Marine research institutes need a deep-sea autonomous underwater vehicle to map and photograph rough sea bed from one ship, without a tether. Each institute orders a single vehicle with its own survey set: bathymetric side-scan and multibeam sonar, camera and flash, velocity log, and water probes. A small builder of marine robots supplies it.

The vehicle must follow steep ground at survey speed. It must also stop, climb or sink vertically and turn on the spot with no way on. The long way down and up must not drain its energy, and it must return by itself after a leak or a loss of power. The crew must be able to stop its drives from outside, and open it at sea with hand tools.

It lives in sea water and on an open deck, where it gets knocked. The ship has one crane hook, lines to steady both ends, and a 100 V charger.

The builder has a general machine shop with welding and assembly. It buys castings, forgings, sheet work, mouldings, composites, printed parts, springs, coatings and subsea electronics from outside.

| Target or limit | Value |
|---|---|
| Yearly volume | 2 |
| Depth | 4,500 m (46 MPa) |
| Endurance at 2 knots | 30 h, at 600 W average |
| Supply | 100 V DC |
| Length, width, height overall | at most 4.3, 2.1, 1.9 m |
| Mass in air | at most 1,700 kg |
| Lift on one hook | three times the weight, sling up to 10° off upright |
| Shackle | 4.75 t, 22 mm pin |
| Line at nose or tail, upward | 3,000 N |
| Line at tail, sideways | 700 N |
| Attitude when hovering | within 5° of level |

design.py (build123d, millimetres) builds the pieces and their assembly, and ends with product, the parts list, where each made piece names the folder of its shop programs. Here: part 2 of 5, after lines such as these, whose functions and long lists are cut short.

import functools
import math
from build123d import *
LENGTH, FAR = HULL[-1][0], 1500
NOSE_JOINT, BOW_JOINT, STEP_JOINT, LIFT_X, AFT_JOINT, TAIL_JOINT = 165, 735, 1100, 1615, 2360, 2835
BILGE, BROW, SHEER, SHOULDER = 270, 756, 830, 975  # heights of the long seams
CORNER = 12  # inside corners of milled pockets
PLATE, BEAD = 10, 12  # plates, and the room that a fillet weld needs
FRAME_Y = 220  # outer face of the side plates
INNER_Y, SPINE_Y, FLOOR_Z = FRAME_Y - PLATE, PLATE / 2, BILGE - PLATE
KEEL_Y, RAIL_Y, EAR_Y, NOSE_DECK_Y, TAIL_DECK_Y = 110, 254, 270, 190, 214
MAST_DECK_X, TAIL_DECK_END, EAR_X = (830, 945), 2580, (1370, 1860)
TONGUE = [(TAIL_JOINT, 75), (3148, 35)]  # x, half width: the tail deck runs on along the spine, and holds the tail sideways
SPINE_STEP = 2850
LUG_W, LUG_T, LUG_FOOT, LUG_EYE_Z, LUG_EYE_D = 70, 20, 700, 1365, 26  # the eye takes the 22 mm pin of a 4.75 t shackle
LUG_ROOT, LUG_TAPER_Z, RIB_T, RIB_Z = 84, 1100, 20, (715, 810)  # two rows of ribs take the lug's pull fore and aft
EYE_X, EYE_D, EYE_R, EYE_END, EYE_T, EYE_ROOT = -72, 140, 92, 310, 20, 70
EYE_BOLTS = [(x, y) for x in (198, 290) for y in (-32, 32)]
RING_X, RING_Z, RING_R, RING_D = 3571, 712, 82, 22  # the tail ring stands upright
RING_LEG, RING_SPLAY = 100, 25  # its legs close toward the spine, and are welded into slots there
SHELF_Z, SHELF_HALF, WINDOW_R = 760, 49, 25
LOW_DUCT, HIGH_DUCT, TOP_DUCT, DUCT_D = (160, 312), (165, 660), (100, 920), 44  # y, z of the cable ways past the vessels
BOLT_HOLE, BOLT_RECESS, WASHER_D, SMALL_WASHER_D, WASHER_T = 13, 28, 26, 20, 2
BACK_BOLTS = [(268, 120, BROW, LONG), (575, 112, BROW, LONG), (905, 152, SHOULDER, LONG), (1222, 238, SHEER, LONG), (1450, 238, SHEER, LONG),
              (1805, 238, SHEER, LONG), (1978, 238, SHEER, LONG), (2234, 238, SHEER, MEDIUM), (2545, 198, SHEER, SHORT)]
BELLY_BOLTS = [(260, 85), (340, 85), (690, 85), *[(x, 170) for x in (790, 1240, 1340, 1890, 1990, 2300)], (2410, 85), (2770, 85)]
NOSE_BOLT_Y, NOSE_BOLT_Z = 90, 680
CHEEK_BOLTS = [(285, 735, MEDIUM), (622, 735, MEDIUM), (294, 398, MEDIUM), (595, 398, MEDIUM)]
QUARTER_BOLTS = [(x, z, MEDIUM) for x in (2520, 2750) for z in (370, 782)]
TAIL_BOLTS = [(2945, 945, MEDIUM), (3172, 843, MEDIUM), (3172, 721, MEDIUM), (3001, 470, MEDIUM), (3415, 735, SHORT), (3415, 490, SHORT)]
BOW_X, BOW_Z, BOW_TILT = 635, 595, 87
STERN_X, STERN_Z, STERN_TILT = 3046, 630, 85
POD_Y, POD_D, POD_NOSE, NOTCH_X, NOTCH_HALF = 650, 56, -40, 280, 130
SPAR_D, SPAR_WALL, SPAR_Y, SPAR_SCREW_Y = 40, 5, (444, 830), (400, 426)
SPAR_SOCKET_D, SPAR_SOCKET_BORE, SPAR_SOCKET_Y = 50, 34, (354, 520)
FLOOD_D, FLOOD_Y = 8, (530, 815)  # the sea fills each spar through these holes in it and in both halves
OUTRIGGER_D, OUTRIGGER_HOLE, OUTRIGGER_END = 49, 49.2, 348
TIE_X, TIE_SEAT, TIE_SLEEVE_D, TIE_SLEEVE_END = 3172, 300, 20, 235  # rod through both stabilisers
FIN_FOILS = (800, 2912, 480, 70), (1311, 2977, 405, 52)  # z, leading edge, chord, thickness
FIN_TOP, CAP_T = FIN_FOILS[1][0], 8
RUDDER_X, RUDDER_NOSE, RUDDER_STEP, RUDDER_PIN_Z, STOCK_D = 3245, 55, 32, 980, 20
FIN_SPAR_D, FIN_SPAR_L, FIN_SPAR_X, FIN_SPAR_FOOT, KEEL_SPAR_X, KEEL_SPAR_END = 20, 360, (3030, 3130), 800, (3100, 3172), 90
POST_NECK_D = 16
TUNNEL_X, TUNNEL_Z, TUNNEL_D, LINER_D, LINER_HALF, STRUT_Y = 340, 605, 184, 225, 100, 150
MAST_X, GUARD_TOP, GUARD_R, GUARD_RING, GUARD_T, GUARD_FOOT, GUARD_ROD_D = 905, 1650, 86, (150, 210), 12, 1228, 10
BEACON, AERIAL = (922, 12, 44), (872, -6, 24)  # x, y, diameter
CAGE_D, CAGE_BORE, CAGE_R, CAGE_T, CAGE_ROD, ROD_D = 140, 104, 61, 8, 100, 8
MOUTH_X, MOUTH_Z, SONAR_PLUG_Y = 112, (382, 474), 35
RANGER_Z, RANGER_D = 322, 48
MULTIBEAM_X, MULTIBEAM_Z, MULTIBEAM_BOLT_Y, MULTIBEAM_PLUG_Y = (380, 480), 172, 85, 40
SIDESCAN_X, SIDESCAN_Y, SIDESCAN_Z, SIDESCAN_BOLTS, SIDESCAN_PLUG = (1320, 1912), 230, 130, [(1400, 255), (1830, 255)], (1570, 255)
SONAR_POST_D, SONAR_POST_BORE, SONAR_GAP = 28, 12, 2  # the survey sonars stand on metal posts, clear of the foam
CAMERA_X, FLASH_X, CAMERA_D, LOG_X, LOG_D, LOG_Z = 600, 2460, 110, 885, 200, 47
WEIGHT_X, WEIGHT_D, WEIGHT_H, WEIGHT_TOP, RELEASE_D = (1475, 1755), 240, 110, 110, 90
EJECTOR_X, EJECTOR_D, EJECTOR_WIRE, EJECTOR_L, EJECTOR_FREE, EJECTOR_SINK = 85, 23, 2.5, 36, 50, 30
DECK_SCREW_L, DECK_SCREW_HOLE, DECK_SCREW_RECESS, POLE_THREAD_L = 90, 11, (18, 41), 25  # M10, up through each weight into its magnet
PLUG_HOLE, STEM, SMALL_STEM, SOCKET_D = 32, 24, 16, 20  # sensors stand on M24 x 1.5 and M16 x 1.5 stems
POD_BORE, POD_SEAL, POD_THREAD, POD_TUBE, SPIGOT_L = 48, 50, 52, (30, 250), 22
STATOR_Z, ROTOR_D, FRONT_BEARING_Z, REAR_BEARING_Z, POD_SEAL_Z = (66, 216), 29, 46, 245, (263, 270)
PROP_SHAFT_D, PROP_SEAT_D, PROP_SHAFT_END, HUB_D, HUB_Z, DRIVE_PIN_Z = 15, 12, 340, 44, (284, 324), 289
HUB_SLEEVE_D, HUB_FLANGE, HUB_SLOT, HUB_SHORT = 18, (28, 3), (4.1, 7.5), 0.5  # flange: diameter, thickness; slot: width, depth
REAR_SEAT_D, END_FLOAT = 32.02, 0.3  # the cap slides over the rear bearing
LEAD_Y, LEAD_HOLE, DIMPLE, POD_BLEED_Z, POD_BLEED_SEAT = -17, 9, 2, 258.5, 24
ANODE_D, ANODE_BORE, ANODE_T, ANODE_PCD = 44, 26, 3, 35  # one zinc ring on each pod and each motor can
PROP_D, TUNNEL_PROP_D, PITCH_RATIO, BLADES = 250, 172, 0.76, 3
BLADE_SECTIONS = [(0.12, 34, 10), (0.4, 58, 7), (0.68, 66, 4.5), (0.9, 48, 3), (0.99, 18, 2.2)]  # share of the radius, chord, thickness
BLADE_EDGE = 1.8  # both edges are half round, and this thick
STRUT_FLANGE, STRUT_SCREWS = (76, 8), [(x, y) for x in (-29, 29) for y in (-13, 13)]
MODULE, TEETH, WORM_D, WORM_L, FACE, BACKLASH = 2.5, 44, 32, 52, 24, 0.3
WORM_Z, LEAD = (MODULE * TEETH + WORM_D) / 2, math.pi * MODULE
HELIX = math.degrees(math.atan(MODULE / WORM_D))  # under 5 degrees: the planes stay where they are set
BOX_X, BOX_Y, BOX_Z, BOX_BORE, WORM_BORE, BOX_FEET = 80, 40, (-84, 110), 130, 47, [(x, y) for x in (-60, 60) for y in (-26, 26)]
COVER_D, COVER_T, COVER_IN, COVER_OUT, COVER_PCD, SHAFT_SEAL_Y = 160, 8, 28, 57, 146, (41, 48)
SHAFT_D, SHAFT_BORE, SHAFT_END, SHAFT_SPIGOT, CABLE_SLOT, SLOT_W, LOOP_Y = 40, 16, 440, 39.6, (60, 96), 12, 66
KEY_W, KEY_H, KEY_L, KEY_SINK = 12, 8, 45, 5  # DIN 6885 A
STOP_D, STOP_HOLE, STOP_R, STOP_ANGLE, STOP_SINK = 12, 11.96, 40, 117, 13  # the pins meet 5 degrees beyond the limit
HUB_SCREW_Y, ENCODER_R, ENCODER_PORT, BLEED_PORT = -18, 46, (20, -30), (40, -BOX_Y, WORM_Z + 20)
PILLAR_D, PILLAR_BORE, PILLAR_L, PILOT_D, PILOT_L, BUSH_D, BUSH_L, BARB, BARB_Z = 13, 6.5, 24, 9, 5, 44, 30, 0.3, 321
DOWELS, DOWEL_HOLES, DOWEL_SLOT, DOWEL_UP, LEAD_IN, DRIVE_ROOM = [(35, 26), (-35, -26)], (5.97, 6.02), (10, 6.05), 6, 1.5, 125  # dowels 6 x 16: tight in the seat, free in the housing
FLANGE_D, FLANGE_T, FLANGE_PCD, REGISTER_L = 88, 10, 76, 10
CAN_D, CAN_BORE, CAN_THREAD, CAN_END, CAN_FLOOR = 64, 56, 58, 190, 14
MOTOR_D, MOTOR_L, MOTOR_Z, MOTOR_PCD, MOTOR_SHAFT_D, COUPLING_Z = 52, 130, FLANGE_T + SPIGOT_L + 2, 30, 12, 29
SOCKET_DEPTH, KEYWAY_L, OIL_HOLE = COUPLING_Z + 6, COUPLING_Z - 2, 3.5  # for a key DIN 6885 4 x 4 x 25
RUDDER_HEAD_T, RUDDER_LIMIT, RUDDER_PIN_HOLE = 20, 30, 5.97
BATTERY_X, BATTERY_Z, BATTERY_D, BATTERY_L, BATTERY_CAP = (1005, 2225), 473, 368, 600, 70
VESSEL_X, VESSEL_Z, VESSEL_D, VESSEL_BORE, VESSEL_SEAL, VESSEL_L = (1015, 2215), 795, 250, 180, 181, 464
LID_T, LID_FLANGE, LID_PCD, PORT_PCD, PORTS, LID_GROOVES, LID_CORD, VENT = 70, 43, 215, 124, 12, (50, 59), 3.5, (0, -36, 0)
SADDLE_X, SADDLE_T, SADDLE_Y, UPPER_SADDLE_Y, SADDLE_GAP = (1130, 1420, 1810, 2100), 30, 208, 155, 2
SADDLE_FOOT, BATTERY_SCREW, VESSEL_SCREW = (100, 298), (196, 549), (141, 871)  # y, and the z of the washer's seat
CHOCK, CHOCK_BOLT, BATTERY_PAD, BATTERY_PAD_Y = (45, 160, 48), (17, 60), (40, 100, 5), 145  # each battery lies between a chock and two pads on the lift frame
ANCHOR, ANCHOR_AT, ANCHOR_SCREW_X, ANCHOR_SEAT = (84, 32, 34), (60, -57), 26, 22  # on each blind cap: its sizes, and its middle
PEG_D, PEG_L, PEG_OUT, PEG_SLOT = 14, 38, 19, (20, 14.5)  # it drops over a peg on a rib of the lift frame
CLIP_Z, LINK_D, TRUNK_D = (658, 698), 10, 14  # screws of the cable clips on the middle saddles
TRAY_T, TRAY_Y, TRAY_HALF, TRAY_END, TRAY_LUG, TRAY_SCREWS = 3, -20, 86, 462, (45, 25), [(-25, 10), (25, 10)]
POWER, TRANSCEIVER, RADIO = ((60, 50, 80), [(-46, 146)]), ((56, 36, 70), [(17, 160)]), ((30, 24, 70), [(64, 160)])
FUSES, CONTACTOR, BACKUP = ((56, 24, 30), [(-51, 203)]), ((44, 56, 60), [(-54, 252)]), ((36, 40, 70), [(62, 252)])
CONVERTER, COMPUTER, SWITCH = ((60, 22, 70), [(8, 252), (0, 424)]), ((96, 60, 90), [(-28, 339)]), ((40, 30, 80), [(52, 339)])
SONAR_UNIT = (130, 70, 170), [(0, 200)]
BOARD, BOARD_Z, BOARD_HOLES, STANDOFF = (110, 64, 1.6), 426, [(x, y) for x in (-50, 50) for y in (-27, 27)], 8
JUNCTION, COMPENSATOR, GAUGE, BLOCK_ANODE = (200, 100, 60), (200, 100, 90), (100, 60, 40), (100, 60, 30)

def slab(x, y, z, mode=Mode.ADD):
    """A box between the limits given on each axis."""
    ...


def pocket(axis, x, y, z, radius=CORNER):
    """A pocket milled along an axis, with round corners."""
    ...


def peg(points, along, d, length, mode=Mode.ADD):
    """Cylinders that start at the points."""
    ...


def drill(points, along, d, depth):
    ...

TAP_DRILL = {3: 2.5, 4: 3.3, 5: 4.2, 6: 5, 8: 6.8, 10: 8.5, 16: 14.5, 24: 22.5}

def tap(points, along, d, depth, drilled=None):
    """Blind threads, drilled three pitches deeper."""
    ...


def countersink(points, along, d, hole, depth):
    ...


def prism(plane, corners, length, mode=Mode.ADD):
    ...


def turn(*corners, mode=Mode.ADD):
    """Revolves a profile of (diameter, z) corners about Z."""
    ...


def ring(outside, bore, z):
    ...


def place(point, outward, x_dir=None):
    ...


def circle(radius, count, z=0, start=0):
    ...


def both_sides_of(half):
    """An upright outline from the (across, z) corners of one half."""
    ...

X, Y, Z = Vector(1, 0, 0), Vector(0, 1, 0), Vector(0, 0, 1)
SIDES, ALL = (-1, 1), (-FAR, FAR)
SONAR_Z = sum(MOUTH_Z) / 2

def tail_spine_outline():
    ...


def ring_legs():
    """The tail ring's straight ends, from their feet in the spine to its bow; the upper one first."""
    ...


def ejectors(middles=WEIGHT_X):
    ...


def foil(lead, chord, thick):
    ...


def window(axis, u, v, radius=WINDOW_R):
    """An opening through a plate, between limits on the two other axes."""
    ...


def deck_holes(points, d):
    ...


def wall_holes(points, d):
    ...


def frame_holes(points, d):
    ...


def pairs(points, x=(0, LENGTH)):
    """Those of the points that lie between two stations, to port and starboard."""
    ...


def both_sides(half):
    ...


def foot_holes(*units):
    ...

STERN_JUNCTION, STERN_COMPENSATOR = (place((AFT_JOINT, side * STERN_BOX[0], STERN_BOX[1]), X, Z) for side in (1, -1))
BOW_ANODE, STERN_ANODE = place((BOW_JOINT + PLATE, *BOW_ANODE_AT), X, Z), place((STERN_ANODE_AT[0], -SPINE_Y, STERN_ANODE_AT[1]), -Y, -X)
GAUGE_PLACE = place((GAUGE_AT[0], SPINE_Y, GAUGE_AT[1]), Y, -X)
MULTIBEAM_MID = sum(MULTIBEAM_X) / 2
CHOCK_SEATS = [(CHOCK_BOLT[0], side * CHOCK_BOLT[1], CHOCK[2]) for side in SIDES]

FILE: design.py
def make_anchor_peg():
    with BuildPart() as anchor_peg:
        peg([(0, 0, 0)], Z, PEG_D, PEG_L)
        chamfer(anchor_peg.edges().group_by(Axis.Z)[-1], 2)
    return anchor_peg.part


def make_stern_frame():
    with BuildPart() as frame:
        slab((AFT_JOINT - PLATE, AFT_JOINT), (-INNER_Y, INNER_Y), (BILGE, SHEER))
        for side in SIDES:
            window(Axis.X, (side * 10, side * KEEL_Y), (690, 805), 10)
            window(Axis.X, (side * 130, side * 185), (320, 780))
        foot_holes((STERN_JUNCTION, JUNCTION), (STERN_COMPENSATOR, COMPENSATOR))
    return frame.part


def make_rail():
    """The starboard rail; the port one is the same piece."""
    with BuildPart() as rail:
        slab((STEP_JOINT, AFT_JOINT), (INNER_Y, RAIL_Y), (SHEER, SHEER + PLATE))
        deck_holes([(x, y) for x, y, *_ in BACK_BOLTS if STEP_JOINT < x < AFT_JOINT], 10)
    return rail.part


def make_lift_lug():
    with BuildPart() as lug:
        prism(Plane.XZ.offset(-LUG_T / 2), [(LIFT_X + x, z) for x, z in both_sides_of([(LUG_ROOT / 2, LUG_FOOT), (LUG_ROOT / 2, LUG_TAPER_Z), (LUG_W / 2, LUG_EYE_Z)])], LUG_T)
        peg([(LIFT_X, -LUG_T / 2, LUG_EYE_Z)], Y, LUG_W, LUG_T)
        wall_holes([(LIFT_X, LUG_EYE_Z)], LUG_EYE_D)
    return lug.part


def make_mast_deck():
    with BuildPart() as deck:
        slab(MAST_DECK_X, (-FRAME_Y, FRAME_Y), (SHOULDER, SHOULDER + PLATE))
        deck_holes(pairs(BACK_BOLTS, MAST_DECK_X), 10)
        deck_holes([BEACON[:2]], STEM)
        deck_holes([AERIAL[:2]], SMALL_STEM)
    return deck.part


def make_nose_floor():
    with BuildPart() as floor:
        slab((NOSE_JOINT, BOW_JOINT), (-KEEL_Y, KEEL_Y), (FLOOR_Z, BILGE))
        deck_holes(pairs(BELLY_BOLTS + [(MULTIBEAM_MID, MULTIBEAM_BOLT_Y)], (0, BOW_JOINT)), 10)
        deck_holes([(MULTIBEAM_MID, MULTIBEAM_PLUG_Y)], BOLT_RECESS)
        deck_holes([(CAMERA_X, 0)], STEM)
        deck_holes([(BOW_X + x, y) for x, y in BOX_FEET], 15)  # the tilt drive's screws and their driver pass here
    return floor.part


def make_nose_bulkhead():
    with BuildPart() as plate:
        slab((NOSE_JOINT, NOSE_JOINT + PLATE), (-KEEL_Y, KEEL_Y), (BILGE, BROW))
        for side in SIDES:
            window(Axis.X, (side * 25, side * 85), (480, 640))
            frame_holes([(side * NOSE_BOLT_Y, NOSE_BOLT_Z)], 10)
            frame_holes([(side * NOSE_BOLT_Y, SONAR_Z)], 11)
        frame_holes([(SONAR_PLUG_Y, SONAR_Z)], BOLT_RECESS)
        frame_holes([(0, RANGER_Z)], STEM)
    return plate.part


def make_nose_spine():
    with BuildPart() as spine:
        slab((NOSE_JOINT + PLATE, BOW_JOINT), (-SPINE_Y, SPINE_Y), (BILGE, BROW))
        window(Axis.Y, (BOW_X - 105, FAR), (BOW_Z + BOX_Z[0] - PLATE, BOW_Z + DRIVE_ROOM), 10)
        window(Axis.Y, (0, 330), (RANGER_Z - 26, RANGER_Z + 26))
        window(Axis.Y, (CAMERA_X - 45, CAMERA_X + 90), (0, 368))
        window(Axis.Y, (350, 510), (320, 465))
        wall_holes([(TUNNEL_X, TUNNEL_Z)], LINER_D + 0.6)
        wall_holes([p[:2] for p in CHEEK_BOLTS], 11)
    return spine.part


def make_nose_deck():
    with BuildPart() as deck:
        prism(Plane.XY.offset(BROW), both_sides([(NOSE_JOINT, KEEL_Y), (290, NOSE_DECK_Y), (BOW_JOINT, NOSE_DECK_Y)]), PLATE)
        for side in SIDES:
            for x in ((410, 540), (610, 705)):
                window(Axis.Z, x, (side * 25, side * 160))
        deck_holes(pairs(BACK_BOLTS, (0, BOW_JOINT)) + EYE_BOLTS, 10)
        deck_holes([(TUNNEL_X, STRUT_Y)], SPAR_D + 0.4)
        slab((TUNNEL_X - SPAR_D / 2 - 0.2, TUNNEL_X + SPAR_D / 2 + 0.2), (STRUT_Y, FAR), ALL, Mode.SUBTRACT)
        deck_holes([(TUNNEL_X + x, STRUT_Y + y) for x, y in STRUT_SCREWS], 6)
    return deck.part


def make_tail_floor():
    with BuildPart() as floor:
        slab((AFT_JOINT, TAIL_JOINT - 5), (-KEEL_Y, KEEL_Y), (FLOOR_Z, BILGE))
        for side in SIDES:
            window(Axis.Z, (2510, 2730), (side * 25, side * 85))
        deck_holes(pairs(BELLY_BOLTS, (AFT_JOINT, LENGTH)), 10)
        deck_holes([(FLASH_X, 0)], STEM)
    return floor.part


def make_tail_deck():
    with BuildPart() as deck:
        prism(Plane.XY.offset(SHEER), both_sides([(AFT_JOINT, TAIL_DECK_Y), (TAIL_DECK_END, TAIL_DECK_Y), (TAIL_DECK_END, TONGUE[0][1]), *TONGUE]), PLATE)
        slab((SPINE_STEP - 0.5, LENGTH), (-SPINE_Y - 0.2, SPINE_Y + 0.2), ALL, Mode.SUBTRACT)
        deck_holes([(x, 0) for x in FIN_SPAR_X], FIN_SPAR_D + 0.4)
        for side in SIDES:
            window(Axis.Z, (AFT_JOINT + 35, TAIL_DECK_END - 90), (side * 30, side * 150))
        deck_holes(pairs(BACK_BOLTS, (AFT_JOINT, LENGTH)), 10)
    return deck.part


def make_tail_spine():
    half_spar = FIN_SPAR_D / 2 + 0.1
    with BuildPart() as spine:
        extrude(Plane.XZ * tail_spine_outline(), SPINE_Y, both=True)
        window(Axis.Y, (2560, STERN_X + 104), (STERN_Z + BOX_Z[0] - PLATE, STERN_Z + DRIVE_ROOM), 10)
        window(Axis.Y, (2400, 2535), (430, 740))
        window(Axis.Y, (FLASH_X - 35, FLASH_X + 35), (0, 385))
        window(Axis.Y, (RUDDER_X - SHELF_HALF, RUDDER_X + SHELF_HALF), (450, FAR), 10)
        for x in FIN_SPAR_X:
            slab((x - half_spar, x + half_spar), ALL, (FIN_SPAR_FOOT, FAR), Mode.SUBTRACT)
        for x in KEEL_SPAR_X:
            slab((x - half_spar, x + half_spar), ALL, (0, KEEL_SPAR_END + FIN_SPAR_L), Mode.SUBTRACT)
        for leg in ring_legs():
            with Locations(Plane(leg @ 0, x_dir=Y, z_dir=leg % 0)):
                Box(2 * PLATE, RING_D + 0.2, RING_LEG, align=(Align.CENTER, Align.CENTER, Align.MIN), mode=Mode.SUBTRACT)
        wall_holes([p[:2] for p in QUARTER_BOLTS + TAIL_BOLTS] + [(TIE_X, STERN_Z)], 11)
        foot_holes((STERN_ANODE, BLOCK_ANODE), (GAUGE_PLACE, GAUGE))
    return spine.part


def make_drive_seat():
    with BuildPart() as seat:
        slab((-BOX_X, BOX_X), (-BOX_Y - PLATE, BOX_Y + PLATE), (BOX_Z[0] - PLATE, BOX_Z[0]))
        drill([(x, y, 0) for x, y in BOX_FEET], -Z, 9, 200)
        drill([(x, y, 0) for x, y in DOWELS], -Z, DOWEL_HOLES[0], 200)
    return seat.part


def make_rudder_shelf():
    with BuildPart() as shelf:
        slab((-SHELF_HALF, SHELF_HALF), (-SHELF_HALF, SHELF_HALF), (0, PLATE))
        deck_holes([(0, 0)], 56.4)
        drill(circle(FLANGE_PCD / 2, 4, start=45), Z, 6, PLATE)
    return shelf.part


def make_fin_spar():
    with BuildPart() as spar:
        peg([(0, 0, 0)], Z, FIN_SPAR_D, FIN_SPAR_L)
        tap([(0, 0, 0)], Z, 10, 24)
    return spar.part


RUDDER_POST_L = FIN_TOP - CAP_T - FIN_SPAR_FOOT


def make_rudder_post():
    with BuildPart() as post:
        peg([(0, 0, 0)], Z, FIN_SPAR_D, RUDDER_POST_L)
        tap([(0, 0, RUDDER_POST_L)], -Z, 6, 16)
    return post.part


def make_fin_post():
    """The upper fin stands on its shoulder."""
    with BuildPart() as post:
        add(make_rudder_post())
        turn((POST_NECK_D, FIN_SPAR_L), (FIN_SPAR_D + 2, FIN_SPAR_L), (FIN_SPAR_D + 2, RUDDER_POST_L), (POST_NECK_D, RUDDER_POST_L), mode=Mode.SUBTRACT)
    return post.part


RING_END = RING_X + RING_R, 0, RING_Z


def make_tail_ring():
    upper, lower = ring_legs()
    with BuildPart() as loop:
        with BuildSketch(Plane(upper @ 0, x_dir=Y, z_dir=upper % 0)):
            Circle(RING_D / 2)
        sweep(path=Wire([upper, Edge.make_three_point_arc(upper @ 1, RING_END, lower @ 1), lower]))
    return loop.part


def make_nose_eye():
    with BuildPart() as eye:
        with BuildSketch(Plane.XY.offset(BROW + PLATE)):
            with BuildLine():
                bow = CenterArc((EYE_X, 0), EYE_R, 70, 220)
                Polyline(bow @ 1, *both_sides([(75, -50), (NOSE_JOINT, -EYE_ROOT), (EYE_END, -EYE_ROOT)]), bow @ 0)
            make_face()
        extrude(amount=EYE_T)
        deck_holes([(EYE_X, 0)], EYE_D)
        deck_holes(EYE_BOLTS, 11)
    return eye.part


# ================================================================ guards
def make_guard_ring():
    with BuildPart() as guard:
        ring(GUARD_RING[1], GUARD_RING[0], (0, GUARD_T))
        drill(circle(GUARD_R, 6), Z, 4.5, GUARD_T)
    return guard.part


GUARD_ROD = GUARD_TOP - GUARD_T - GUARD_FOOT


def make_guard_rod(d=GUARD_ROD_D, length=GUARD_ROD):
    with BuildPart() as rod:
        peg([(0, 0, 0)], Z, d, length)
        tap([(0, 0, length)], -Z, 4, 12)
    return rod.part


def make_cage_rod():
    return make_guard_rod(ROD_D, CAGE_ROD + CAGE_T)


def make_cage_seat():
    with BuildPart() as seat:
        ring(CAGE_D, STEM, (0, CAGE_T))
        drill(circle(CAGE_R, 6), Z, ROD_D + 0.1, CAGE_T)
    return seat.part


def make_cage_ring():
    with BuildPart() as top:
        ring(CAGE_D, CAGE_BORE, (0, CAGE_T))
        drill(circle(CAGE_R, 6), Z, 4.5, CAGE_T)
    return top.part


def make_fin_cap():
    """Screwed to both posts, it holds the fin down and carries the top of the rudder stock."""
    with BuildPart() as cap:
        extrude(Pos(0, 0, FIN_TOP) * Face(foil(*FIN_FOILS[1][1:])), CAP_T, dir=-Z)
        slab((0, RUDDER_X + 15), ALL, ALL, Mode.INTERSECT)
        deck_holes([(RUDDER_X, 0)], 12.2)
        countersink([(x, 0, FIN_TOP) for x in FIN_SPAR_X], -Z, 13.5, 6.6, CAP_T)
    return cap.part


def make_tie_sleeve():
    """The tie rod draws each stabiliser down on to its sleeve."""
    with BuildPart() as sleeve:
        ring(TIE_SLEEVE_D, 12, (SPINE_Y, TIE_SLEEVE_END))
    return sleeve.part


def make_tunnel_liner():
    with BuildPart() as liner:
        ring(LINER_D, TUNNEL_D, (-LINER_HALF + 0.5, LINER_HALF - 0.5))  # PE pipe 225 x 20.5
    return liner.part


def make_sonar_post(face):
    """Runs from a sonar's back to the floor, so that its bolt clamps metal only."""
    with BuildPart() as post:
        ring(SONAR_POST_D, SONAR_POST_BORE, (0, FLOOR_Z - face))
    return post.part


def make_sidescan_post():
    return make_sonar_post(SIDESCAN_Z)


def make_multibeam_post():
    return make_sonar_post(MULTIBEAM_Z)


def make_drop_weight():
    """Its top is ground flat, and the paint on it is the gap that breaks the magnet's remanence.
    With the power off the deck screw holds it on the pole; once that is out, its hole lets the sea into the joint."""
    with BuildPart() as weight:
        peg([(0, 0, 0)], -Z, WEIGHT_D, WEIGHT_H)
        drill([(x, 0, 0) for x in ejectors([0])], -Z, EJECTOR_D + 2, EJECTOR_SINK)
        drill([(0, 0, 0)], -Z, DECK_SCREW_HOLE, WEIGHT_H)
        drill([(0, 0, -WEIGHT_H)], Z, *DECK_SCREW_RECESS)
    return weight.part


def make_ejector_spring():
    """Two of them, of 110 N each, push a weight off its magnet, and go with it."""
    with BuildPart() as spring:
        ring(EJECTOR_D, EJECTOR_D - 2 * EJECTOR_WIRE, (0, EJECTOR_L))
    return spring.part


# ================================================================ oil-filled housings
def seal_groove(seal, z, cord=2.5):
    """Corners of an O-ring's groove in a spigot for that bore: a fifth of the cord is squeezed."""
    return [(seal - 0.1, z), (seal - 1.6 * cord, z), (seal - 1.6 * cord, z + cord + 1), (seal - 0.1, z + cord + 1)]


SPIGOT_GROOVE, REGISTER_GROOVE, BEARING_GRIP = 15, 3.5, 0.012


def threaded_spigot(thread, seal, shoulder, way=1):
    """Corners of a spigot with a 1 mm thread and an O-ring, from its shoulder to its end. It is tightened to 30 N m."""
    corners = [(thread - 2, 0), (thread - 2, 2), (thread, 2), (thread, 8), (seal - 0.1, 9), *seal_groove(seal, SPIGOT_GROOVE), (seal - 0.1, SPIGOT_L - 1), (seal - 1.1, SPIGOT_L)]
    return [(d, shoulder + way * z) for d, z in corners]


def threaded_mouth(thread, seal, end, way=1):
    """The bore that takes such a spigot."""
    return [(d, end + way * z) for d, z in [(thread, 0), (thread, 10), (thread - 1, 10), (thread - 1, 12), (seal, 13), (seal, SPIGOT_L + 1)]]


def worm_register():
    """Corners of the spigot that holds a bearing's outer ring in the worm's bore, from its end to its flange at z = 0."""
    return [(WORM_BORE - 1.1, -REGISTER_L + 0.1), (WORM_BORE - 0.1, -REGISTER_L + 1), *seal_groove(WORM_BORE, -2 * REGISTER_GROOVE), (WORM_BORE - 0.1, 0)]


def bearing_seat(d, z):
    """Corners of a shaft's seat for an inner ring."""
    return [(d, z[0]), (d + BEARING_GRIP, z[0]), (d + BEARING_GRIP, z[1]), (d, z[1])]


def anode_screws(z):
    return circle(ANODE_PCD / 2, 2, z)


def spanner_face(z):
    """Two holes for a pin spanner, and two threads for the anode that covers them."""
    drill(circle(ANODE_PCD / 2, 2, z, 90), -Z, 4, 5)
    tap(anode_screws(z), -Z, 3, 6)


# ================================================================ thruster: a direct drive in oil
def make_pod_head():
    r, end = POD_D / 2, POD_TUBE[0] + SPIGOT_L
    with BuildPart() as head:
        turn((0, POD_NOSE + r), (POD_D, POD_NOSE + r), (POD_D, POD_TUBE[0]), *threaded_spigot(POD_THREAD, POD_SEAL, POD_TUBE[0]),
             (22 - BEARING_GRIP, end), (22 - BEARING_GRIP, FRONT_BEARING_Z), (17, FRONT_BEARING_Z), (17, FRONT_BEARING_Z - 3), (0, FRONT_BEARING_Z - 3))
        with Locations((0, 0, POD_NOSE + r)):
            Sphere(r, arc_size2=0, align=(Align.CENTER, Align.CENTER, Align.MAX))
        drill([(0, -POD_D, 0)], Y, SPAR_D + 0.1, 2 * POD_D)
        drill([(0, LEAD_Y, 0)], Z, LEAD_HOLE, end)
        drill([(0, 0, 0)], -Z, 6, POD_D)
    return head.part


def make_pod_tube():
    front, back = POD_TUBE
    with BuildPart() as tube:
        turn((POD_D, front), *threaded_mouth(POD_THREAD, POD_SEAL, front), (POD_BORE, front + SPIGOT_L + 2),
             (POD_BORE, back - SPIGOT_L - 2), *threaded_mouth(POD_THREAD, POD_SEAL, back, -1)[::-1], (POD_D, back))
    return tube.part


REAR_SEAT = REAR_BEARING_Z, REAR_BEARING_Z + 9


def make_pod_cap():
    """It slides over the rear bearing, which is pressed on the shaft beforehand; its shoulder takes the thrust astern."""
    back, shoulder, seal_end = POD_TUBE[1], REAR_SEAT[1] + END_FLOAT, POD_SEAL_Z[1] + 7
    with BuildPart() as cap:
        turn((POD_D, back), *threaded_spigot(POD_THREAD, POD_SEAL, back, -1), (34, back - SPIGOT_L), (34, REAR_BEARING_Z - 2), (REAR_SEAT_D, REAR_BEARING_Z - 1),
             (REAR_SEAT_D, shoulder), (27, shoulder), (26, REAR_BEARING_Z + 11), (26, seal_end), (18, seal_end), (18, NOTCH_X), (HUB_D, NOTCH_X), (POD_D, back + 14))
        spanner_face(NOTCH_X)
        drill([(POD_BLEED_SEAT, 0, POD_BLEED_Z)], X, 11, POD_D)
        drill([(0, 0, POD_BLEED_Z)], X, 5, POD_D)
    return cap.part


def make_propeller_shaft(stock=0):
    front, shoulder, land = FRONT_BEARING_Z + 0.2, FRONT_BEARING_Z + 6, PROP_SHAFT_D + stock
    with BuildPart() as shaft:
        turn((0, front), (9, front), (10, front + 0.5), (10, shoulder), (13, shoulder), (13, shoulder + 3), (land, shoulder + 6 + 1.5 * stock), *bearing_seat(land, REAR_SEAT) * (not stock),
             (land, HUB_Z[0] - 1 - stock), (PROP_SHAFT_D - 1, HUB_Z[0]), (PROP_SEAT_D, HUB_Z[0]), (PROP_SEAT_D, HUB_Z[1] - 3.5), (PROP_SEAT_D - 1, HUB_Z[1] - 3),
             (7.6, HUB_Z[1] - 3), (7.6, HUB_Z[1]), (10, HUB_Z[1]), (10, PROP_SHAFT_END - 1), (8, PROP_SHAFT_END), (0, PROP_SHAFT_END))
        drill([(-10, 0, DRIVE_PIN_Z)], X, 4, 20)
    return shaft.part


def make_hub_sleeve():
    """Bonded in a propeller's hub. The nut clamps it, and not the plastic, on the shaft's shoulder, with 8 N m."""
    (flange, thick), (wide, deep), bore = HUB_FLANGE, HUB_SLOT, PROP_SEAT_D + 0.05
    with BuildPart() as sleeve:
        turn((bore, HUB_Z[0]), (flange, HUB_Z[0]), (flange, HUB_Z[0] + thick), (HUB_SLEEVE_D, HUB_Z[0] + thick), (HUB_SLEEVE_D, HUB_Z[1] - 0.3), (HUB_SLEEVE_D - 0.6, HUB_Z[1]), (bore, HUB_Z[1]))
        slab(ALL, (-wide / 2, wide / 2), (0, HUB_Z[0] + deep), Mode.SUBTRACT)
    return sleeve.part


def blade_section(chord, thick):
    """Two arcs and two round edges: it thrusts alike ahead and astern."""
    x, y = (chord - BLADE_EDGE) / 2, BLADE_EDGE / 2
    rim = [(x, y), (0, thick / 2), (-x, y), (-chord / 2, 0), (-x, -y), (0, -thick / 2), (x, -y), (chord / 2, 0), (x, y)]
    return Wire([Edge.make_three_point_arc(*rim[k:k + 3]) for k in (0, 2, 4, 6)])


def make_propeller(diameter=PROP_D, hand=1):
    """Three blades of constant pitch; the slot takes the drive pin."""
    middle, end, share = sum(HUB_Z) / 2, HUB_Z[1] - HUB_SHORT, diameter / PROP_D
    sections = []
    for at, chord, thick in BLADE_SECTIONS:
        r = at * diameter / 2
        angle = math.degrees(math.atan(PITCH_RATIO * diameter / (2 * math.pi * r)))
        sections.append(Plane((r, 0, middle), x_dir=Y, z_dir=X) * Rot(0, 0, hand * angle) * blade_section(chord * share, thick))
    blade = Solid.make_loft(sections)
    with BuildPart() as propeller:
        turn((0, HUB_Z[0]), (HUB_D, HUB_Z[0]), (HUB_D, HUB_Z[1] - 12), (HUB_D - 12, end), (0, end))
        with PolarLocations(0, BLADES):
            add(blade)
        drill([(0, 0, HUB_Z[0])], Z, HUB_SLEEVE_D + 0.3, HUB_Z[1])
        drill([(0, 0, HUB_Z[0])], Z, HUB_FLANGE[0] + 0.6, HUB_FLANGE[1])
        slab((-13, 13), (-2.15, 2.15), (0, HUB_Z[0] + HUB_SLOT[1]), Mode.SUBTRACT)
    return propeller.part


def make_left_propeller():
    return make_propeller(hand=-1)


def make_tunnel_propeller():
    return make_propeller(TUNNEL_PROP_D)


def make_spar():
    """It floods, so that neither the foam at its tip nor the hose in it bears the sea's pressure."""
    with BuildPart() as spar:
        peg([(0, SPAR_Y[0], 0)], Y, SPAR_D, SPAR_Y[1] - SPAR_Y[0])
        drill([(0, 0, 0)], Y, SPAR_D - 2 * SPAR_WALL, FAR)
        drill([(0, POD_Y + LEAD_Y, 0)], X, LEAD_HOLE + 3, SPAR_D)
        drill([(-SPAR_D / 2, POD_Y, 0)], X, 6.5, DIMPLE)
        drill([(0, y, -SPAR_D) for y in FLOOD_Y], Z, FLOOD_D, 2 * SPAR_D)
    return spar.part


def make_spar_socket():
    """Z is its axis. Welded to the spar, it slides over the full section of the cross shaft."""
    (root, end), on_shaft, on_spar = SPAR_SOCKET_Y, SHAFT_SPIGOT + 0.1, SPAR_D + 0.1
    with BuildPart() as socket_tube:
        turn((SPAR_SOCKET_D, root), (SPAR_SOCKET_D, end), (on_spar + 1, end), (on_spar, end - 0.5), (on_spar, SPAR_Y[0]), (SPAR_SOCKET_BORE, SPAR_Y[0]),
             (SPAR_SOCKET_BORE, SHAFT_END), (on_shaft, SHAFT_END), (on_shaft, root + 2), (on_shaft + 2, root))
        for side in SIDES:
            countersink([(side * SPAR_SOCKET_D / 2, 0, y) for y in SPAR_SCREW_Y], -side * X, 13.5, 6.6, SPAR_SOCKET_D / 2)
    return socket_tube.part


STRUT_TOP = BROW + PLATE - TUNNEL_Z

def make_strut():
    """Hangs the tunnel thruster from the nose deck."""
    flange, thick = STRUT_FLANGE
    bore, foot = SPAR_D - 2 * SPAR_WALL, -POD_D / 2
    with BuildPart() as strut:
        turn((bore, foot), (SPAR_D - 2, foot), (SPAR_D, foot + 1), (SPAR_D, STRUT_TOP), (flange, STRUT_TOP), (flange, STRUT_TOP + thick), (bore, STRUT_TOP + thick))
        drill([(x, y, STRUT_TOP) for x, y in STRUT_SCREWS], Z, 6.6, thick)
        drill([(0, 0, -LEAD_Y)], -Y, LEAD_HOLE + 3, SPAR_D)
        drill([(0, SPAR_D / 2, 0)], -Y, 6.5, DIMPLE)
    return strut.part


# ================================================================ tilt drive: gearmotor, worm and wheel in oil
MOTOR_SIDE = place((BOX_X, 0, WORM_Z), X, Z)
CAP_SIDE = place((-BOX_X, 0, WORM_Z), -X, Z)
COVER_SIDES = [place((0, 0, 0), side * Y, side * X) for side in (1, -1)]  # a cover's +Y is the drive's -Z
ENCODER_SOCKET = place((BOX_X, *ENCODER_PORT), X, Z)


WORM_SEAT = WORM_BORE + 0.02  # the worm slides in with both bearings, which retaining compound then holds
BORE_MOUTHS = [((0, side * BOX_Y, 0), side * Y, BOX_BORE) for side in SIDES] + [((side * BOX_X, 0, WORM_Z), side * X, WORM_SEAT) for side in SIDES]


def make_tilt_housing(mouths=BORE_MOUTHS):
    """Each bore has a lead-in of 30 degrees for its O-ring."""
    with BuildPart() as housing:
        slab((-BOX_X, BOX_X), (-BOX_Y, BOX_Y), BOX_Z)
        drill([(0, -BOX_Y, 0)], Y, BOX_BORE, 2 * BOX_Y)
        drill([(-BOX_X, 0, WORM_Z)], X, WORM_SEAT, 2 * BOX_X)
        for middle, outward, d in mouths:
            with Locations(Plane(middle, z_dir=-outward)):
                Cone(d / 2 + LEAD_IN * math.tan(math.radians(30)), d / 2, LEAD_IN, align=(Align.CENTER, Align.CENTER, Align.MIN), mode=Mode.SUBTRACT)
        for side in SIDES:
            tap([(x, side * BOX_Y, z) for x, z, _ in circle(COVER_PCD / 2, 6)], -side * Y, 6, 10)
            tap([(side * BOX_X, y, WORM_Z + z) for y, z, _ in circle(FLANGE_PCD / 2, 4, start=45)], -side * X, 6, 12)
        tap([(x, y, BOX_Z[0]) for x, y in BOX_FEET], Z, 8, 17)
        for d, depth in ((DOWEL_HOLES[1], DOWEL_UP + 3), (5.8, DOWEL_UP + 5)):
            drill([(*DOWELS[0], BOX_Z[0])], Z, d, depth)
        with BuildSketch(Plane((*DOWELS[1], BOX_Z[0]), x_dir=(*DOWELS[1], 0), z_dir=Z)):  # the second dowel only clocks it
            SlotOverall(*DOWEL_SLOT)
        extrude(amount=DOWEL_UP + 1, mode=Mode.SUBTRACT)
        drill([ENCODER_SOCKET.position], -X, TAP_DRILL[SMALL_STEM], 34)
        drill([ENCODER_SOCKET.position], -X, SMALL_STEM, 14)
        tap([BLEED_PORT], Y, 5, 10, BOX_Y)
    return housing.part


def stop_holes(z, r=STOP_R, angle=STOP_ANGLE):
    return [(r * math.sin(math.radians(side * angle)), r * math.cos(math.radians(angle)), z) for side in SIDES]


def encoder_holes(z):
    return stop_holes(z, ENCODER_R, 60)


def make_tilt_cover():
    """Seats a 61908 bearing and two lip seals, all from the inside. One cover of a drive carries the stops, the other the encoder."""
    flange, seal_end = BOX_Y + COVER_T, SHAFT_SEAL_Y[1] + 7
    with BuildPart() as cover:
        turn((BOX_BORE - 2.1, COVER_IN), (BOX_BORE - 0.1, COVER_IN + 2), *seal_groove(BOX_BORE, COVER_IN + 4, 3), (BOX_BORE - 0.1, BOX_Y), (COVER_D, BOX_Y), (COVER_D, flange - 1), (COVER_D - 2, flange),
             (76, flange), (72, COVER_OUT), (43, COVER_OUT), (43, seal_end), (55, seal_end), (55, BOX_Y + 1), (56, BOX_Y), (62 - BEARING_GRIP, BOX_Y), (62 - BEARING_GRIP, COVER_IN + 0.5), (63, COVER_IN))
        drill(circle(COVER_PCD / 2, 3, BOX_Y, 60), Z, 6.6, COVER_T)
        drill(circle(COVER_PCD / 2, 3, BOX_Y), Z, PILOT_D, COVER_T)
        drill(stop_holes(COVER_IN), Z, STOP_HOLE, STOP_SINK + 1)
        tap(encoder_holes(COVER_IN), Z, 6, 12)
    return cover.part


def wheel_outline():
    """Involute teeth, with a gap on +X."""
    pitch, angle = MODULE * TEETH / 2, math.radians(20)
    base = pitch * math.cos(angle)

    def flank(r, tooth, side):
        roll = math.acos(base / r)
        half = (LEAD / 2 - BACKLASH / 2) / (2 * pitch) + math.tan(angle) - angle - math.tan(roll) + roll
        a = 2 * math.pi * (tooth + 0.5) / TEETH + side * half
        return r * math.cos(a), r * math.sin(a)

    radii, edges = (pitch - 1.08 * MODULE, pitch - 0.3 * MODULE, pitch + MODULE), []
    for tooth, root in enumerate(circle(pitch - 1.26 * MODULE, TEETH, start=360 / TEETH)):
        up, down = [flank(r, tooth, -1) for r in radii], [flank(r, tooth, 1) for r in radii[::-1]]
        edges += [Edge.make_three_point_arc(*up), Edge.make_line(up[-1], down[0]), Edge.make_three_point_arc(*down), Edge.make_three_point_arc(down[-1], root, flank(radii[0], tooth + 1, -1))]
    return Wire(edges)


def make_worm_wheel():
    """Z is the shaft, with the keyway toward the worm on +X."""
    twist = math.degrees(FACE / 2 * math.tan(math.radians(HELIX)) / (MODULE * TEETH / 2))
    hub_end = COVER_IN - 0.1
    half = [(SHAFT_D + 0.02, hub_end - 0.5), (SHAFT_D + 1, hub_end), (46, hub_end), (46, hub_end - 2), (60, hub_end - 2)]
    with BuildPart() as wheel:
        turn(*half, *[(d, -z) for d, z in half[::-1]])
        # as sold its teeth are hollowed round the worm, and bear on a line; the throat is not drawn
        add(Solid.make_loft([Pos(0, 0, side * FACE / 2) * Rot(0, 0, side * twist) * wheel_outline() for side in SIDES], ruled=True))
        drill([(0, 0, -FACE / 2)], Z, SHAFT_D + 0.02, FACE)
        slab((0, SHAFT_D / 2 + 3.3), (-KEY_W / 2, KEY_W / 2), ALL, Mode.SUBTRACT)
        drill([(0, 0, HUB_SCREW_Y)], Y, 6, 40)
        drill([(-STOP_R, 0, -FACE / 2)], Z, STOP_HOLE, FACE)
    return wheel.part


def motor_socket(mouth, way):
    """The bore and keyway for the gearmotor's shaft."""
    drill([(0, 0, mouth)], way * Z, MOTOR_SHAFT_D + 0.02, SOCKET_DEPTH)
    slab((0, 7.8), (-2, 2), (mouth, mouth + way * KEYWAY_L), Mode.SUBTRACT)


WORM_ROOT = WORM_D - 2.5 * MODULE
WORM_TIP_GAP = LEAD / 2 + BACKLASH / 2 - 2.5 * MODULE * math.tan(math.radians(20))  # width of the groove at its root
WORM_BEARING = BOX_X - REGISTER_L - 14


def make_worm_blank(stock=0):
    neck, tip, seat, end = WORM_ROOT - 0.75, WORM_D + 2 * MODULE, 20 + (stock or BEARING_GRIP), BOX_X + COUPLING_Z
    half = [(seat, WORM_BEARING), (neck, WORM_BEARING), (neck, WORM_L / 2 + 4), (tip, WORM_L / 2)]
    with BuildPart() as blank:
        turn((0, end), (18.8, end), (19.8, end - 0.5), (19.8, WORM_BEARING + 15), (seat, WORM_BEARING + 14), *half, *[(d, -z) for d, z in half[::-1]],
             (seat, (seat - 19) / 2 - WORM_BEARING - 14), (19, -WORM_BEARING - 14), (0, -WORM_BEARING - 14))
    return blank.part


def make_worm():
    """One start, right hand; at z = 0 its groove lies on +X."""
    root, depth = WORM_ROOT / 2, 2.4 * MODULE
    flare = WORM_TIP_GAP / 2 + depth * math.tan(math.radians(20))
    section = Face(Wire.make_polygon([(root, 0, -WORM_TIP_GAP / 2), (root + depth, 0, -flare), (root + depth, 0, flare), (root, 0, WORM_TIP_GAP / 2)]))
    one_turn = Solid.sweep(section, Edge.make_helix(LEAD, LEAD, root), is_frenet=True)
    with BuildPart() as worm:
        add(make_worm_blank())
        for k in range(-5, 5):
            add(Pos(0, 0, k * LEAD) * one_turn, mode=Mode.SUBTRACT)
        motor_socket(BOX_X + COUPLING_Z, -1)
    return worm.part


def make_worm_cap():
    with BuildPart() as cap:
        turn((38, -REGISTER_L + 0.1), *worm_register(), (FLANGE_D, 0), (FLANGE_D, COVER_T - 1), (FLANGE_D - 2, COVER_T), (0, COVER_T), (0, -6), (38, -6))
        drill(circle(FLANGE_PCD / 2, 4, start=45), Z, 6.6, COVER_T)
    return cap.part


def make_motor_adapter():
    """The gearmotor stands on a land, so that oil passes under its rim between can and gear."""
    with BuildPart() as adapter:
        turn((38, -REGISTER_L + 0.1), *worm_register(), (FLANGE_D, 0), (FLANGE_D, FLANGE_T), *threaded_spigot(CAN_THREAD, CAN_BORE, FLANGE_T),
             (36, MOTOR_Z - 2), (36, MOTOR_Z), (22.05, MOTOR_Z), (22.05, MOTOR_Z - 8), (38, MOTOR_Z - 8))
        drill(circle(FLANGE_PCD / 2, 4, start=45), Z, 6.6, FLANGE_T)
        drill(circle(MOTOR_PCD / 2, 4, MOTOR_Z), -Z, 4.5, 8)
        drill(circle(17, 4, MOTOR_Z, 45), -Z, OIL_HOLE, 8)
    return adapter.part


def make_motor_can():
    with BuildPart() as can:
        turn((CAN_D, FLANGE_T), *threaded_mouth(CAN_THREAD, CAN_BORE, FLANGE_T), (CAN_BORE - 1, MOTOR_Z), (CAN_BORE - 1, CAN_END - CAN_FLOOR),
             (SMALL_STEM, CAN_END - CAN_FLOOR), (SMALL_STEM, CAN_END), (CAN_D - 6, CAN_END), (CAN_D, CAN_END - 3))
        spanner_face(CAN_END)
    return can.part


def make_cross_shaft(stock=0):
    """Z is its axis. The thruster hoses leave its bore through a slot beside each cover."""
    half = [(SHAFT_BORE, SHAFT_END), (SHAFT_SPIGOT - 2, SHAFT_END), (SHAFT_SPIGOT, SHAFT_END - 1), (SHAFT_SPIGOT, SPAR_SOCKET_Y[0]), (SHAFT_D + stock, SPAR_SOCKET_Y[0] - 1 - 2.5 * stock)]
    with BuildPart() as shaft:
        turn(*half, *[(d, -z) for d, z in half[::-1]])
        with BuildSketch(Plane.YZ.offset(SHAFT_D / 2 - KEY_SINK)):
            SlotOverall(KEY_L, KEY_W, rotation=90)
        extrude(amount=KEY_H, mode=Mode.SUBTRACT)
        with BuildSketch(Plane.YZ):
            with Locations(*[(0, side * sum(CABLE_SLOT) / 2) for side in SIDES]):
                SlotOverall(CABLE_SLOT[1] - CABLE_SLOT[0], SLOT_W, rotation=90)
        extrude(amount=SHAFT_D, mode=Mode.SUBTRACT)
        drill([(-SHAFT_D, 0, side * y) for y in SPAR_SCREW_Y for side in SIDES], X, 6, 2 * SHAFT_D)
    return shaft.part


OUTRIGGER_FOOT = BOX_Y + COVER_T + PILLAR_L
BUSH_GROOVE = BUSH_D + 2 * BARB + 0.2, BARB_Z - 3, BARB_Z + 0.3  # diameter, from, to


def make_outrigger_flange():
    """The pillars' pilots enter it from below only, so that each screw's head has a full seat."""
    with BuildPart() as flange:
        with BuildSketch(Plane.XY.offset(OUTRIGGER_FOOT)) as star:
            RegularPolygon(COVER_PCD / 2 + 24, 3)
            fillet(star.vertices(), 12)
        extrude(amount=PLATE)
        drill([(0, 0, 0)], Z, OUTRIGGER_HOLE, 200)
        drill(circle(COVER_PCD / 2, 3), Z, 6.6, 200)
        drill(circle(COVER_PCD / 2, 3, OUTRIGGER_FOOT), Z, PILOT_D, PILOT_L + 1)
        with Locations(*circle(COVER_PCD / 2, 3, OUTRIGGER_FOOT + PILOT_L + 1)):
            Cone(PILOT_D / 2, 0, 0.3 * PILOT_D, align=(Align.CENTER, Align.CENTER, Align.MIN), mode=Mode.SUBTRACT)
    return flange.part


def make_pillar():
    """Three of them centre an outrigger on its cover, each with a pilot in both."""
    pilot = PILOT_D - 0.04
    half = [(PILLAR_BORE, -PILOT_L), (pilot - 0.8, -PILOT_L), (pilot, 0.4 - PILOT_L), (pilot, 0), (PILLAR_D, 0)]
    with BuildPart() as pillar:
        turn(*half, *[(d, PILLAR_L - z) for d, z in half[::-1]])
    return pillar.part


def make_outrigger():
    """Carries the outer bush of the cross shaft, and at the stern the stabiliser."""
    with BuildPart() as tube:
        turn((BUSH_D - 1, OUTRIGGER_FOOT), (OUTRIGGER_D, OUTRIGGER_FOOT), (OUTRIGGER_D, OUTRIGGER_END), (BUSH_D + 1, OUTRIGGER_END), (BUSH_D, OUTRIGGER_END - 1),
             (BUSH_D, BUSH_GROOVE[2]), (BUSH_GROOVE[0], BUSH_GROOVE[2]), BUSH_GROOVE[:2], (BUSH_D, BUSH_GROOVE[1]),
             (BUSH_D, OUTRIGGER_END - BUSH_L - 2), (BUSH_D - 1, OUTRIGGER_END - BUSH_L - 3))
    return tube.part


def make_shaft_bush():
    """Runs in sea water; its barb holds it when the cold has shrunk it."""
    bore, inner = SHAFT_D + 0.4, OUTRIGGER_END - BUSH_L
    with BuildPart() as bush:
        turn((bore, inner), (BUSH_D - 0.6, inner), (BUSH_D + 2 * BARB, BARB_Z - 0.5), (BUSH_D + 2 * BARB, BARB_Z), (BUSH_D + 0.08, BARB_Z),
             (BUSH_D + 0.08, OUTRIGGER_END), (OUTRIGGER_D - 0.5, OUTRIGGER_END), (OUTRIGGER_D - 0.5, OUTRIGGER_END + 2), (bore, OUTRIGGER_END + 2))
    return bush.part


# ================================================================ rudder drive: the same gearmotor housing, straight on the stock
RUDDER_DRIVE = place((RUDDER_X, 0, SHELF_Z - RUDDER_HEAD_T), -Z, X)
RUDDER_BEARING_Z, RUDDER_SEAL_Z, RUDDER_NECK_END, RUDDER_BLEED = -REGISTER_L - 14, (-52, -45), -55, (0, 24.5, -35)


def make_rudder_head():
    with BuildPart() as head:
        turn((WORM_BORE + 1.5, 0), (FLANGE_D, 0), (FLANGE_D, -RUDDER_HEAD_T), (56, -RUDDER_HEAD_T), (56, RUDDER_NECK_END + 1), (54, RUDDER_NECK_END), (23, RUDDER_NECK_END), (23, RUDDER_SEAL_Z[0]), (35, RUDDER_SEAL_Z[0]),
             (35, RUDDER_BEARING_Z - 1), (36, RUDDER_BEARING_Z), (WORM_BORE, RUDDER_BEARING_Z), (WORM_BORE, -1.5))
        drill(circle(FLANGE_PCD / 2, 4, start=45), -Z, 6.6, RUDDER_HEAD_T)
        drill([RUDDER_BLEED], Y, 11, 10)
        drill([RUDDER_BLEED], -Y, 5, 10)
    return head.part


STOCK_FOOT, STOCK_TOP = SHELF_Z - RUDDER_HEAD_T - COUPLING_Z, FIN_TOP - CAP_T - 1
STOCK_SEAT = [SHELF_Z - RUDDER_HEAD_T - z for z in (-REGISTER_L, RUDDER_BEARING_Z)]


def make_rudder_stock(more=0):
    with BuildPart() as stock:
        turn((0, STOCK_FOOT), (STOCK_D - 2, STOCK_FOOT), (STOCK_D + more, STOCK_FOOT + 2 + more), *bearing_seat(STOCK_D, STOCK_SEAT) * (not more),
             (STOCK_D + more, STOCK_TOP - 2 - more), (STOCK_D - 2, STOCK_TOP), (12, STOCK_TOP), (12, FIN_TOP - 1), (11, FIN_TOP - 0.5), (0, FIN_TOP - 0.5))
        motor_socket(STOCK_FOOT, 1)
        drill([(0, -STOCK_D, RUDDER_PIN_Z)], Y, RUDDER_PIN_HOLE, 2 * STOCK_D)
    return stock.part


# ================================================================ vessels of hard-anodised 6061-T6
# At 4,500 m (46 MPa) the wall bears 191 MPa at its bore and a cap 95 MPa, twice that beside a port; the metal yields at 275.
VESSEL_END = VESSEL_L + 2 * LID_FLANGE


def make_vessel_tube():
    mouth = [(VESSEL_SEAL + 2, 0), (VESSEL_SEAL, 3), (VESSEL_SEAL, 29), (VESSEL_BORE, 30)]
    with BuildPart() as tube:
        turn((VESSEL_D, 0), *mouth, *[(d, VESSEL_L - z) for d, z in mouth[::-1]], (VESSEL_D, VESSEL_L))
        tap(circle(LID_PCD / 2, 4), Z, 6, 16)
        tap(circle(LID_PCD / 2, 4, VESSEL_L), -Z, 6, 16)
    return tube.part


def make_cap_blank():
    with BuildPart() as cap:
        turn((0, 0), (VESSEL_D - 4, 0), (VESSEL_D, 2), (VESSEL_D, LID_FLANGE), (VESSEL_SEAL - 0.1, LID_FLANGE), *[p for z in LID_GROOVES for p in seal_groove(VESSEL_SEAL, z, LID_CORD)],
             (VESSEL_SEAL - 0.1, LID_T - 2), (VESSEL_SEAL - 2.1, LID_T), (0, LID_T))
        drill(circle(LID_PCD / 2, 4), Z, 6.6, LID_FLANGE)
        tap(anode_screws(0), Z, 3, 7)
    return cap.part


def anchor_screws(z=0):
    return [(ANCHOR_AT[0] + side * ANCHOR_SCREW_X, ANCHOR_AT[1], z) for side in SIDES]


def make_blind_cap():
    with BuildPart() as cap:
        add(make_cap_blank())
        tap(anchor_screws(), Z, 10, 20)
    return cap.part


def make_vessel_anchor():
    """Holds a vessel lengthwise on its peg, and keeps the aluminium from touching the titanium."""
    (x, y), (long, high, out) = ANCHOR_AT, ANCHOR
    with BuildPart() as anchor:
        slab((x - long / 2, x + long / 2), (y - high / 2, y + high / 2), (0, -out))
        with BuildSketch(Plane((x, y, -PEG_OUT), x_dir=X, z_dir=Y)):
            SlotOverall(*PEG_SLOT)
        extrude(amount=high, both=True, mode=Mode.SUBTRACT)
        drill(anchor_screws(), -Z, 11, out)
        drill(anchor_screws(-ANCHOR_SEAT), -Z, SMALL_WASHER_D + 2, out)
    return anchor.part


def make_battery_chock():
    """Bolted to the floor against the foot of a battery's cap."""
    long, wide, high = CHOCK
    with BuildPart() as chock:
        slab((0, long), (-wide / 2, wide / 2), (0, high))
        drill(CHOCK_SEATS, -Z, 11, high)
    return chock.part


def ports(z=0):
    return circle(PORT_PCD / 2, PORTS, z, 180 / PORTS)


def make_connector_cap():
    with BuildPart() as cap:
        add(make_cap_blank())
        tap([*ports(), VENT], Z, SMALL_STEM, 15, LID_T)
        tap([(x, y, LID_T) for x, y in TRAY_SCREWS], -Z, 6, 12)
    return cap.part


def unit_screws(unit, which=slice(None)):
    (_, _, length), places = unit
    return [(x, TRAY_Y - TRAY_T, z + side * (length / 2 - 8)) for x, z in places[which] for side in SIDES]


BOARD_PLACE = place((0, TRAY_Y + STANDOFF, BOARD_Z), Y, X)
TRAY_NECK = LID_T + 30


def make_tray():
    """Hangs on the connector cap, and comes out with it; soft strips on its edges pass heat to the vessel's wall."""
    lug, top = TRAY_LUG
    with BuildPart() as tray:
        with BuildSketch(Plane.YZ) as section:
            with BuildLine():
                FilletPolyline((top, LID_T + TRAY_T / 2), (TRAY_Y - TRAY_T / 2, LID_T + TRAY_T / 2), (TRAY_Y - TRAY_T / 2, TRAY_END), radius=1.5 * TRAY_T)
                offset(amount=TRAY_T / 2, kind=Kind.INTERSECTION)
            make_face()
        extrude(amount=TRAY_HALF, both=True)
        slab(ALL, (-FAR, top), (0, TRAY_END), Mode.INTERSECT)
        for side in SIDES:
            slab((side * lug, side * FAR), ALL, (0, TRAY_NECK), Mode.SUBTRACT)
        drill([(x, y, LID_T) for x, y in TRAY_SCREWS], Z, 6.6, TRAY_T)
        drill([p for unit in (POWER, TRANSCEIVER, RADIO, FUSES, CONTACTOR, BACKUP, CONVERTER, COMPUTER, SWITCH, SONAR_UNIT) for p in unit_screws(unit)], Y, 3.4, TRAY_T)
        drill([(x, TRAY_Y, BOARD_Z + y) for x, y in BOARD_HOLES], -Y, 3, TRAY_T)
    return tray.part


def make_safety_board():
    """Watches leak probe, stop switch and the computer's heartbeat; holds the contactor and both releases."""
    with BuildPart() as board:
        with BuildSketch():
            RectangleRounded(*BOARD[:2], 2)
        extrude(amount=BOARD[2])
        drill([(x, y, 0) for x, y in BOARD_HOLES], Z, 3.2, BOARD[2])
    return board.part


def saddle_plate(half, radius=CORNER):
    """A symmetric outline of (y, z) corners, with round inside corners and the seats of battery and vessel."""
    with BuildSketch(Plane.YZ) as outline:
        Polygon(*both_sides_of(half), align=None)
        inside = [b for a, b, c in zip(half, half[1:], half[2:]) if (Vector(b) - Vector(a)).cross(Vector(c) - Vector(b)).Z < 0]
        if inside:
            fillet(outline.vertices().filter_by(lambda v: (round(abs(v.X)), round(v.Y)) in inside), radius)
        for z, d in ((BATTERY_Z, BATTERY_D), (VESSEL_Z, VESSEL_D)):
            with Locations((0, z)):
                Circle(d / 2, mode=Mode.SUBTRACT)
    return outline.sketch


def make_lower_saddle():
    """Its foot stands clear of the welds between floor and side plates."""
    (screw_y, seat), foot_y, knee, top = SADDLE_FOOT, SADDLE_Y - 20, BILGE + 110, BATTERY_Z - SADDLE_GAP
    with BuildPart() as saddle:
        extrude(saddle_plate([(foot_y, BILGE), (foot_y, knee), (SADDLE_Y, knee), (SADDLE_Y, top)]), SADDLE_T / 2, both=True)
        drill([(-SADDLE_T, side * LOW_DUCT[0], LOW_DUCT[1]) for side in SIDES], X, DUCT_D, 2 * SADDLE_T)
        for side in SIDES:
            pocket(Axis.X, ALL, (side * (screw_y - 18), side * (screw_y + 18)), (seat, knee), 7)
        deck_holes(pairs([(0, screw_y)], ALL), 11)
        tap([(0, side * BATTERY_SCREW[0], top) for side in SIDES], -Z, 10, 36)
    return saddle.part


def make_middle_saddle():
    """Clamps the battery, and carries the vessel; the trunks are clipped to its sides."""
    (screw_y, seat), shoulder, top = BATTERY_SCREW, HIGH_DUCT[1] - 35, VESSEL_Z - SADDLE_GAP
    with BuildPart() as saddle:
        extrude(saddle_plate([(SADDLE_Y, BATTERY_Z + SADDLE_GAP), (SADDLE_Y, seat), (screw_y - 17, seat), (screw_y - 17, shoulder), (UPPER_SADDLE_Y, shoulder), (UPPER_SADDLE_Y, top)], 7), SADDLE_T / 2, both=True)
        deck_holes(pairs([(0, screw_y)], ALL), 11)
        tap([(0, side * VESSEL_SCREW[0], top) for side in SIDES], -Z, 10, 36)
        for side in SIDES:
            tap([(0, side * UPPER_SADDLE_Y, z) for z in CLIP_Z], -side * Y, 5, 17)
    return saddle.part


def make_upper_saddle():
    (screw_y, seat), top = VESSEL_SCREW, VESSEL_Z + VESSEL_D / 2 + 22
    with BuildPart() as saddle:
        extrude(saddle_plate([(UPPER_SADDLE_Y, VESSEL_Z + SADDLE_GAP), (UPPER_SADDLE_Y, seat), (screw_y - 14, seat), (55, top)], 7), SADDLE_T / 2, both=True)
        deck_holes(pairs([(0, screw_y)], ALL), 11)
    return saddle.part


# ================================================================ standard parts
def hexagon(across, z, mode=Mode.ADD):
    prism(Plane.XY.offset(z[0]), [p[:2] for p in circle(across / math.sqrt(3), 6)], z[1] - z[0], mode)


HEAD, KEY = {3: 5.5, 4: 7, 5: 8.5, 6: 10, 8: 13, 10: 16}, {3: 2.5, 4: 3, 5: 4, 6: 5, 8: 6, 10: 8}


@functools.cache
def make_screw(d, length):
    """ISO 4762."""
    with BuildPart() as screw:
        turn((0, -length), (d - 1.2, -length), (d, 0.6 - length), (d, 0), (HEAD[d], 0), (HEAD[d], 0.9 * d), (HEAD[d] - 0.2 * d, d), (0, d))
        hexagon(KEY[d], (d / 2, d), Mode.SUBTRACT)
    return screw.part


@functools.cache
def make_countersunk_screw(length, d=6):
    """ISO 10642."""
    head = round(2.24 * d, 1)
    with BuildPart() as screw:
        turn((0, -length), (0.8 * d, -length), (d, 0.1 * d - length), (d, (d - head) / 2), (head, 0), (0, 0))
        hexagon(d / 1.5, (-0.44 * d, 0), Mode.SUBTRACT)
    return screw.part


@functools.cache
def make_sealing_screw(d, length, head, high, key):
    """Bleed screws and vent plugs: an O-ring lies in a groove under the head."""
    with BuildPart() as screw:
        turn((0, -length), (d - 1.2, -length), (d, 0.6 - length), (d, 0), (head, 0), (head, 0.4 * high), (0.7 * head, high), (0, high))
        hexagon(key, (0.4 * high, high), Mode.SUBTRACT)
    return screw.part


def make_anode():
    with BuildPart() as anode:
        ring(ANODE_D, ANODE_BORE, (0, ANODE_T))
        countersink(anode_screws(ANODE_T), -Z, 6.7, 3.4, ANODE_T)
    return anode.part


CLIP_LEG, CLIP_WALL = 1.8, 2.3


def clip_axis(d):
    """Where a P-clip holds its cable, from the foot of its screw."""
    return Vector(-d / 2 - 8, 0, d / 2 + CLIP_WALL)


@functools.cache
def make_p_clip(d):
    """Rubber-lined band, 12 wide, for M5."""
    axis = clip_axis(d)
    with BuildPart() as clip:
        peg([axis - Y * 7.2], Y, d + 2 * CLIP_WALL + 0.2, 14.4)
        slab((axis.X, 6), (-6, 6), (0, CLIP_LEG))
        slab(ALL, ALL, (-1, 0), Mode.SUBTRACT)
        drill([axis - Y * 8], Y, d, 16)
        drill([(0, 0, 0)], Z, 5.3, CLIP_LEG)
    return clip.part


@functools.cache
def make_grommet(hole):
    with BuildPart() as grommet:
        turn((hole - 8, -PLATE), (hole - 0.1, -PLATE), (hole - 0.1, 0), (hole + 8, 0), (hole + 8, 3), (hole - 5, 3), (hole - 8, 1.5))
    return grommet.part


def make_slot_liner():
    length = CABLE_SLOT[1] - CABLE_SLOT[0]
    with BuildPart() as liner:
        with BuildSketch(Plane.YZ.offset(6)):
            SlotOverall(length - 0.1, SLOT_W - 0.1, rotation=90)
            SlotOverall(length - 3, SLOT_W - 3, rotation=90, mode=Mode.SUBTRACT)
        extrude(amount=13)
    return liner.part
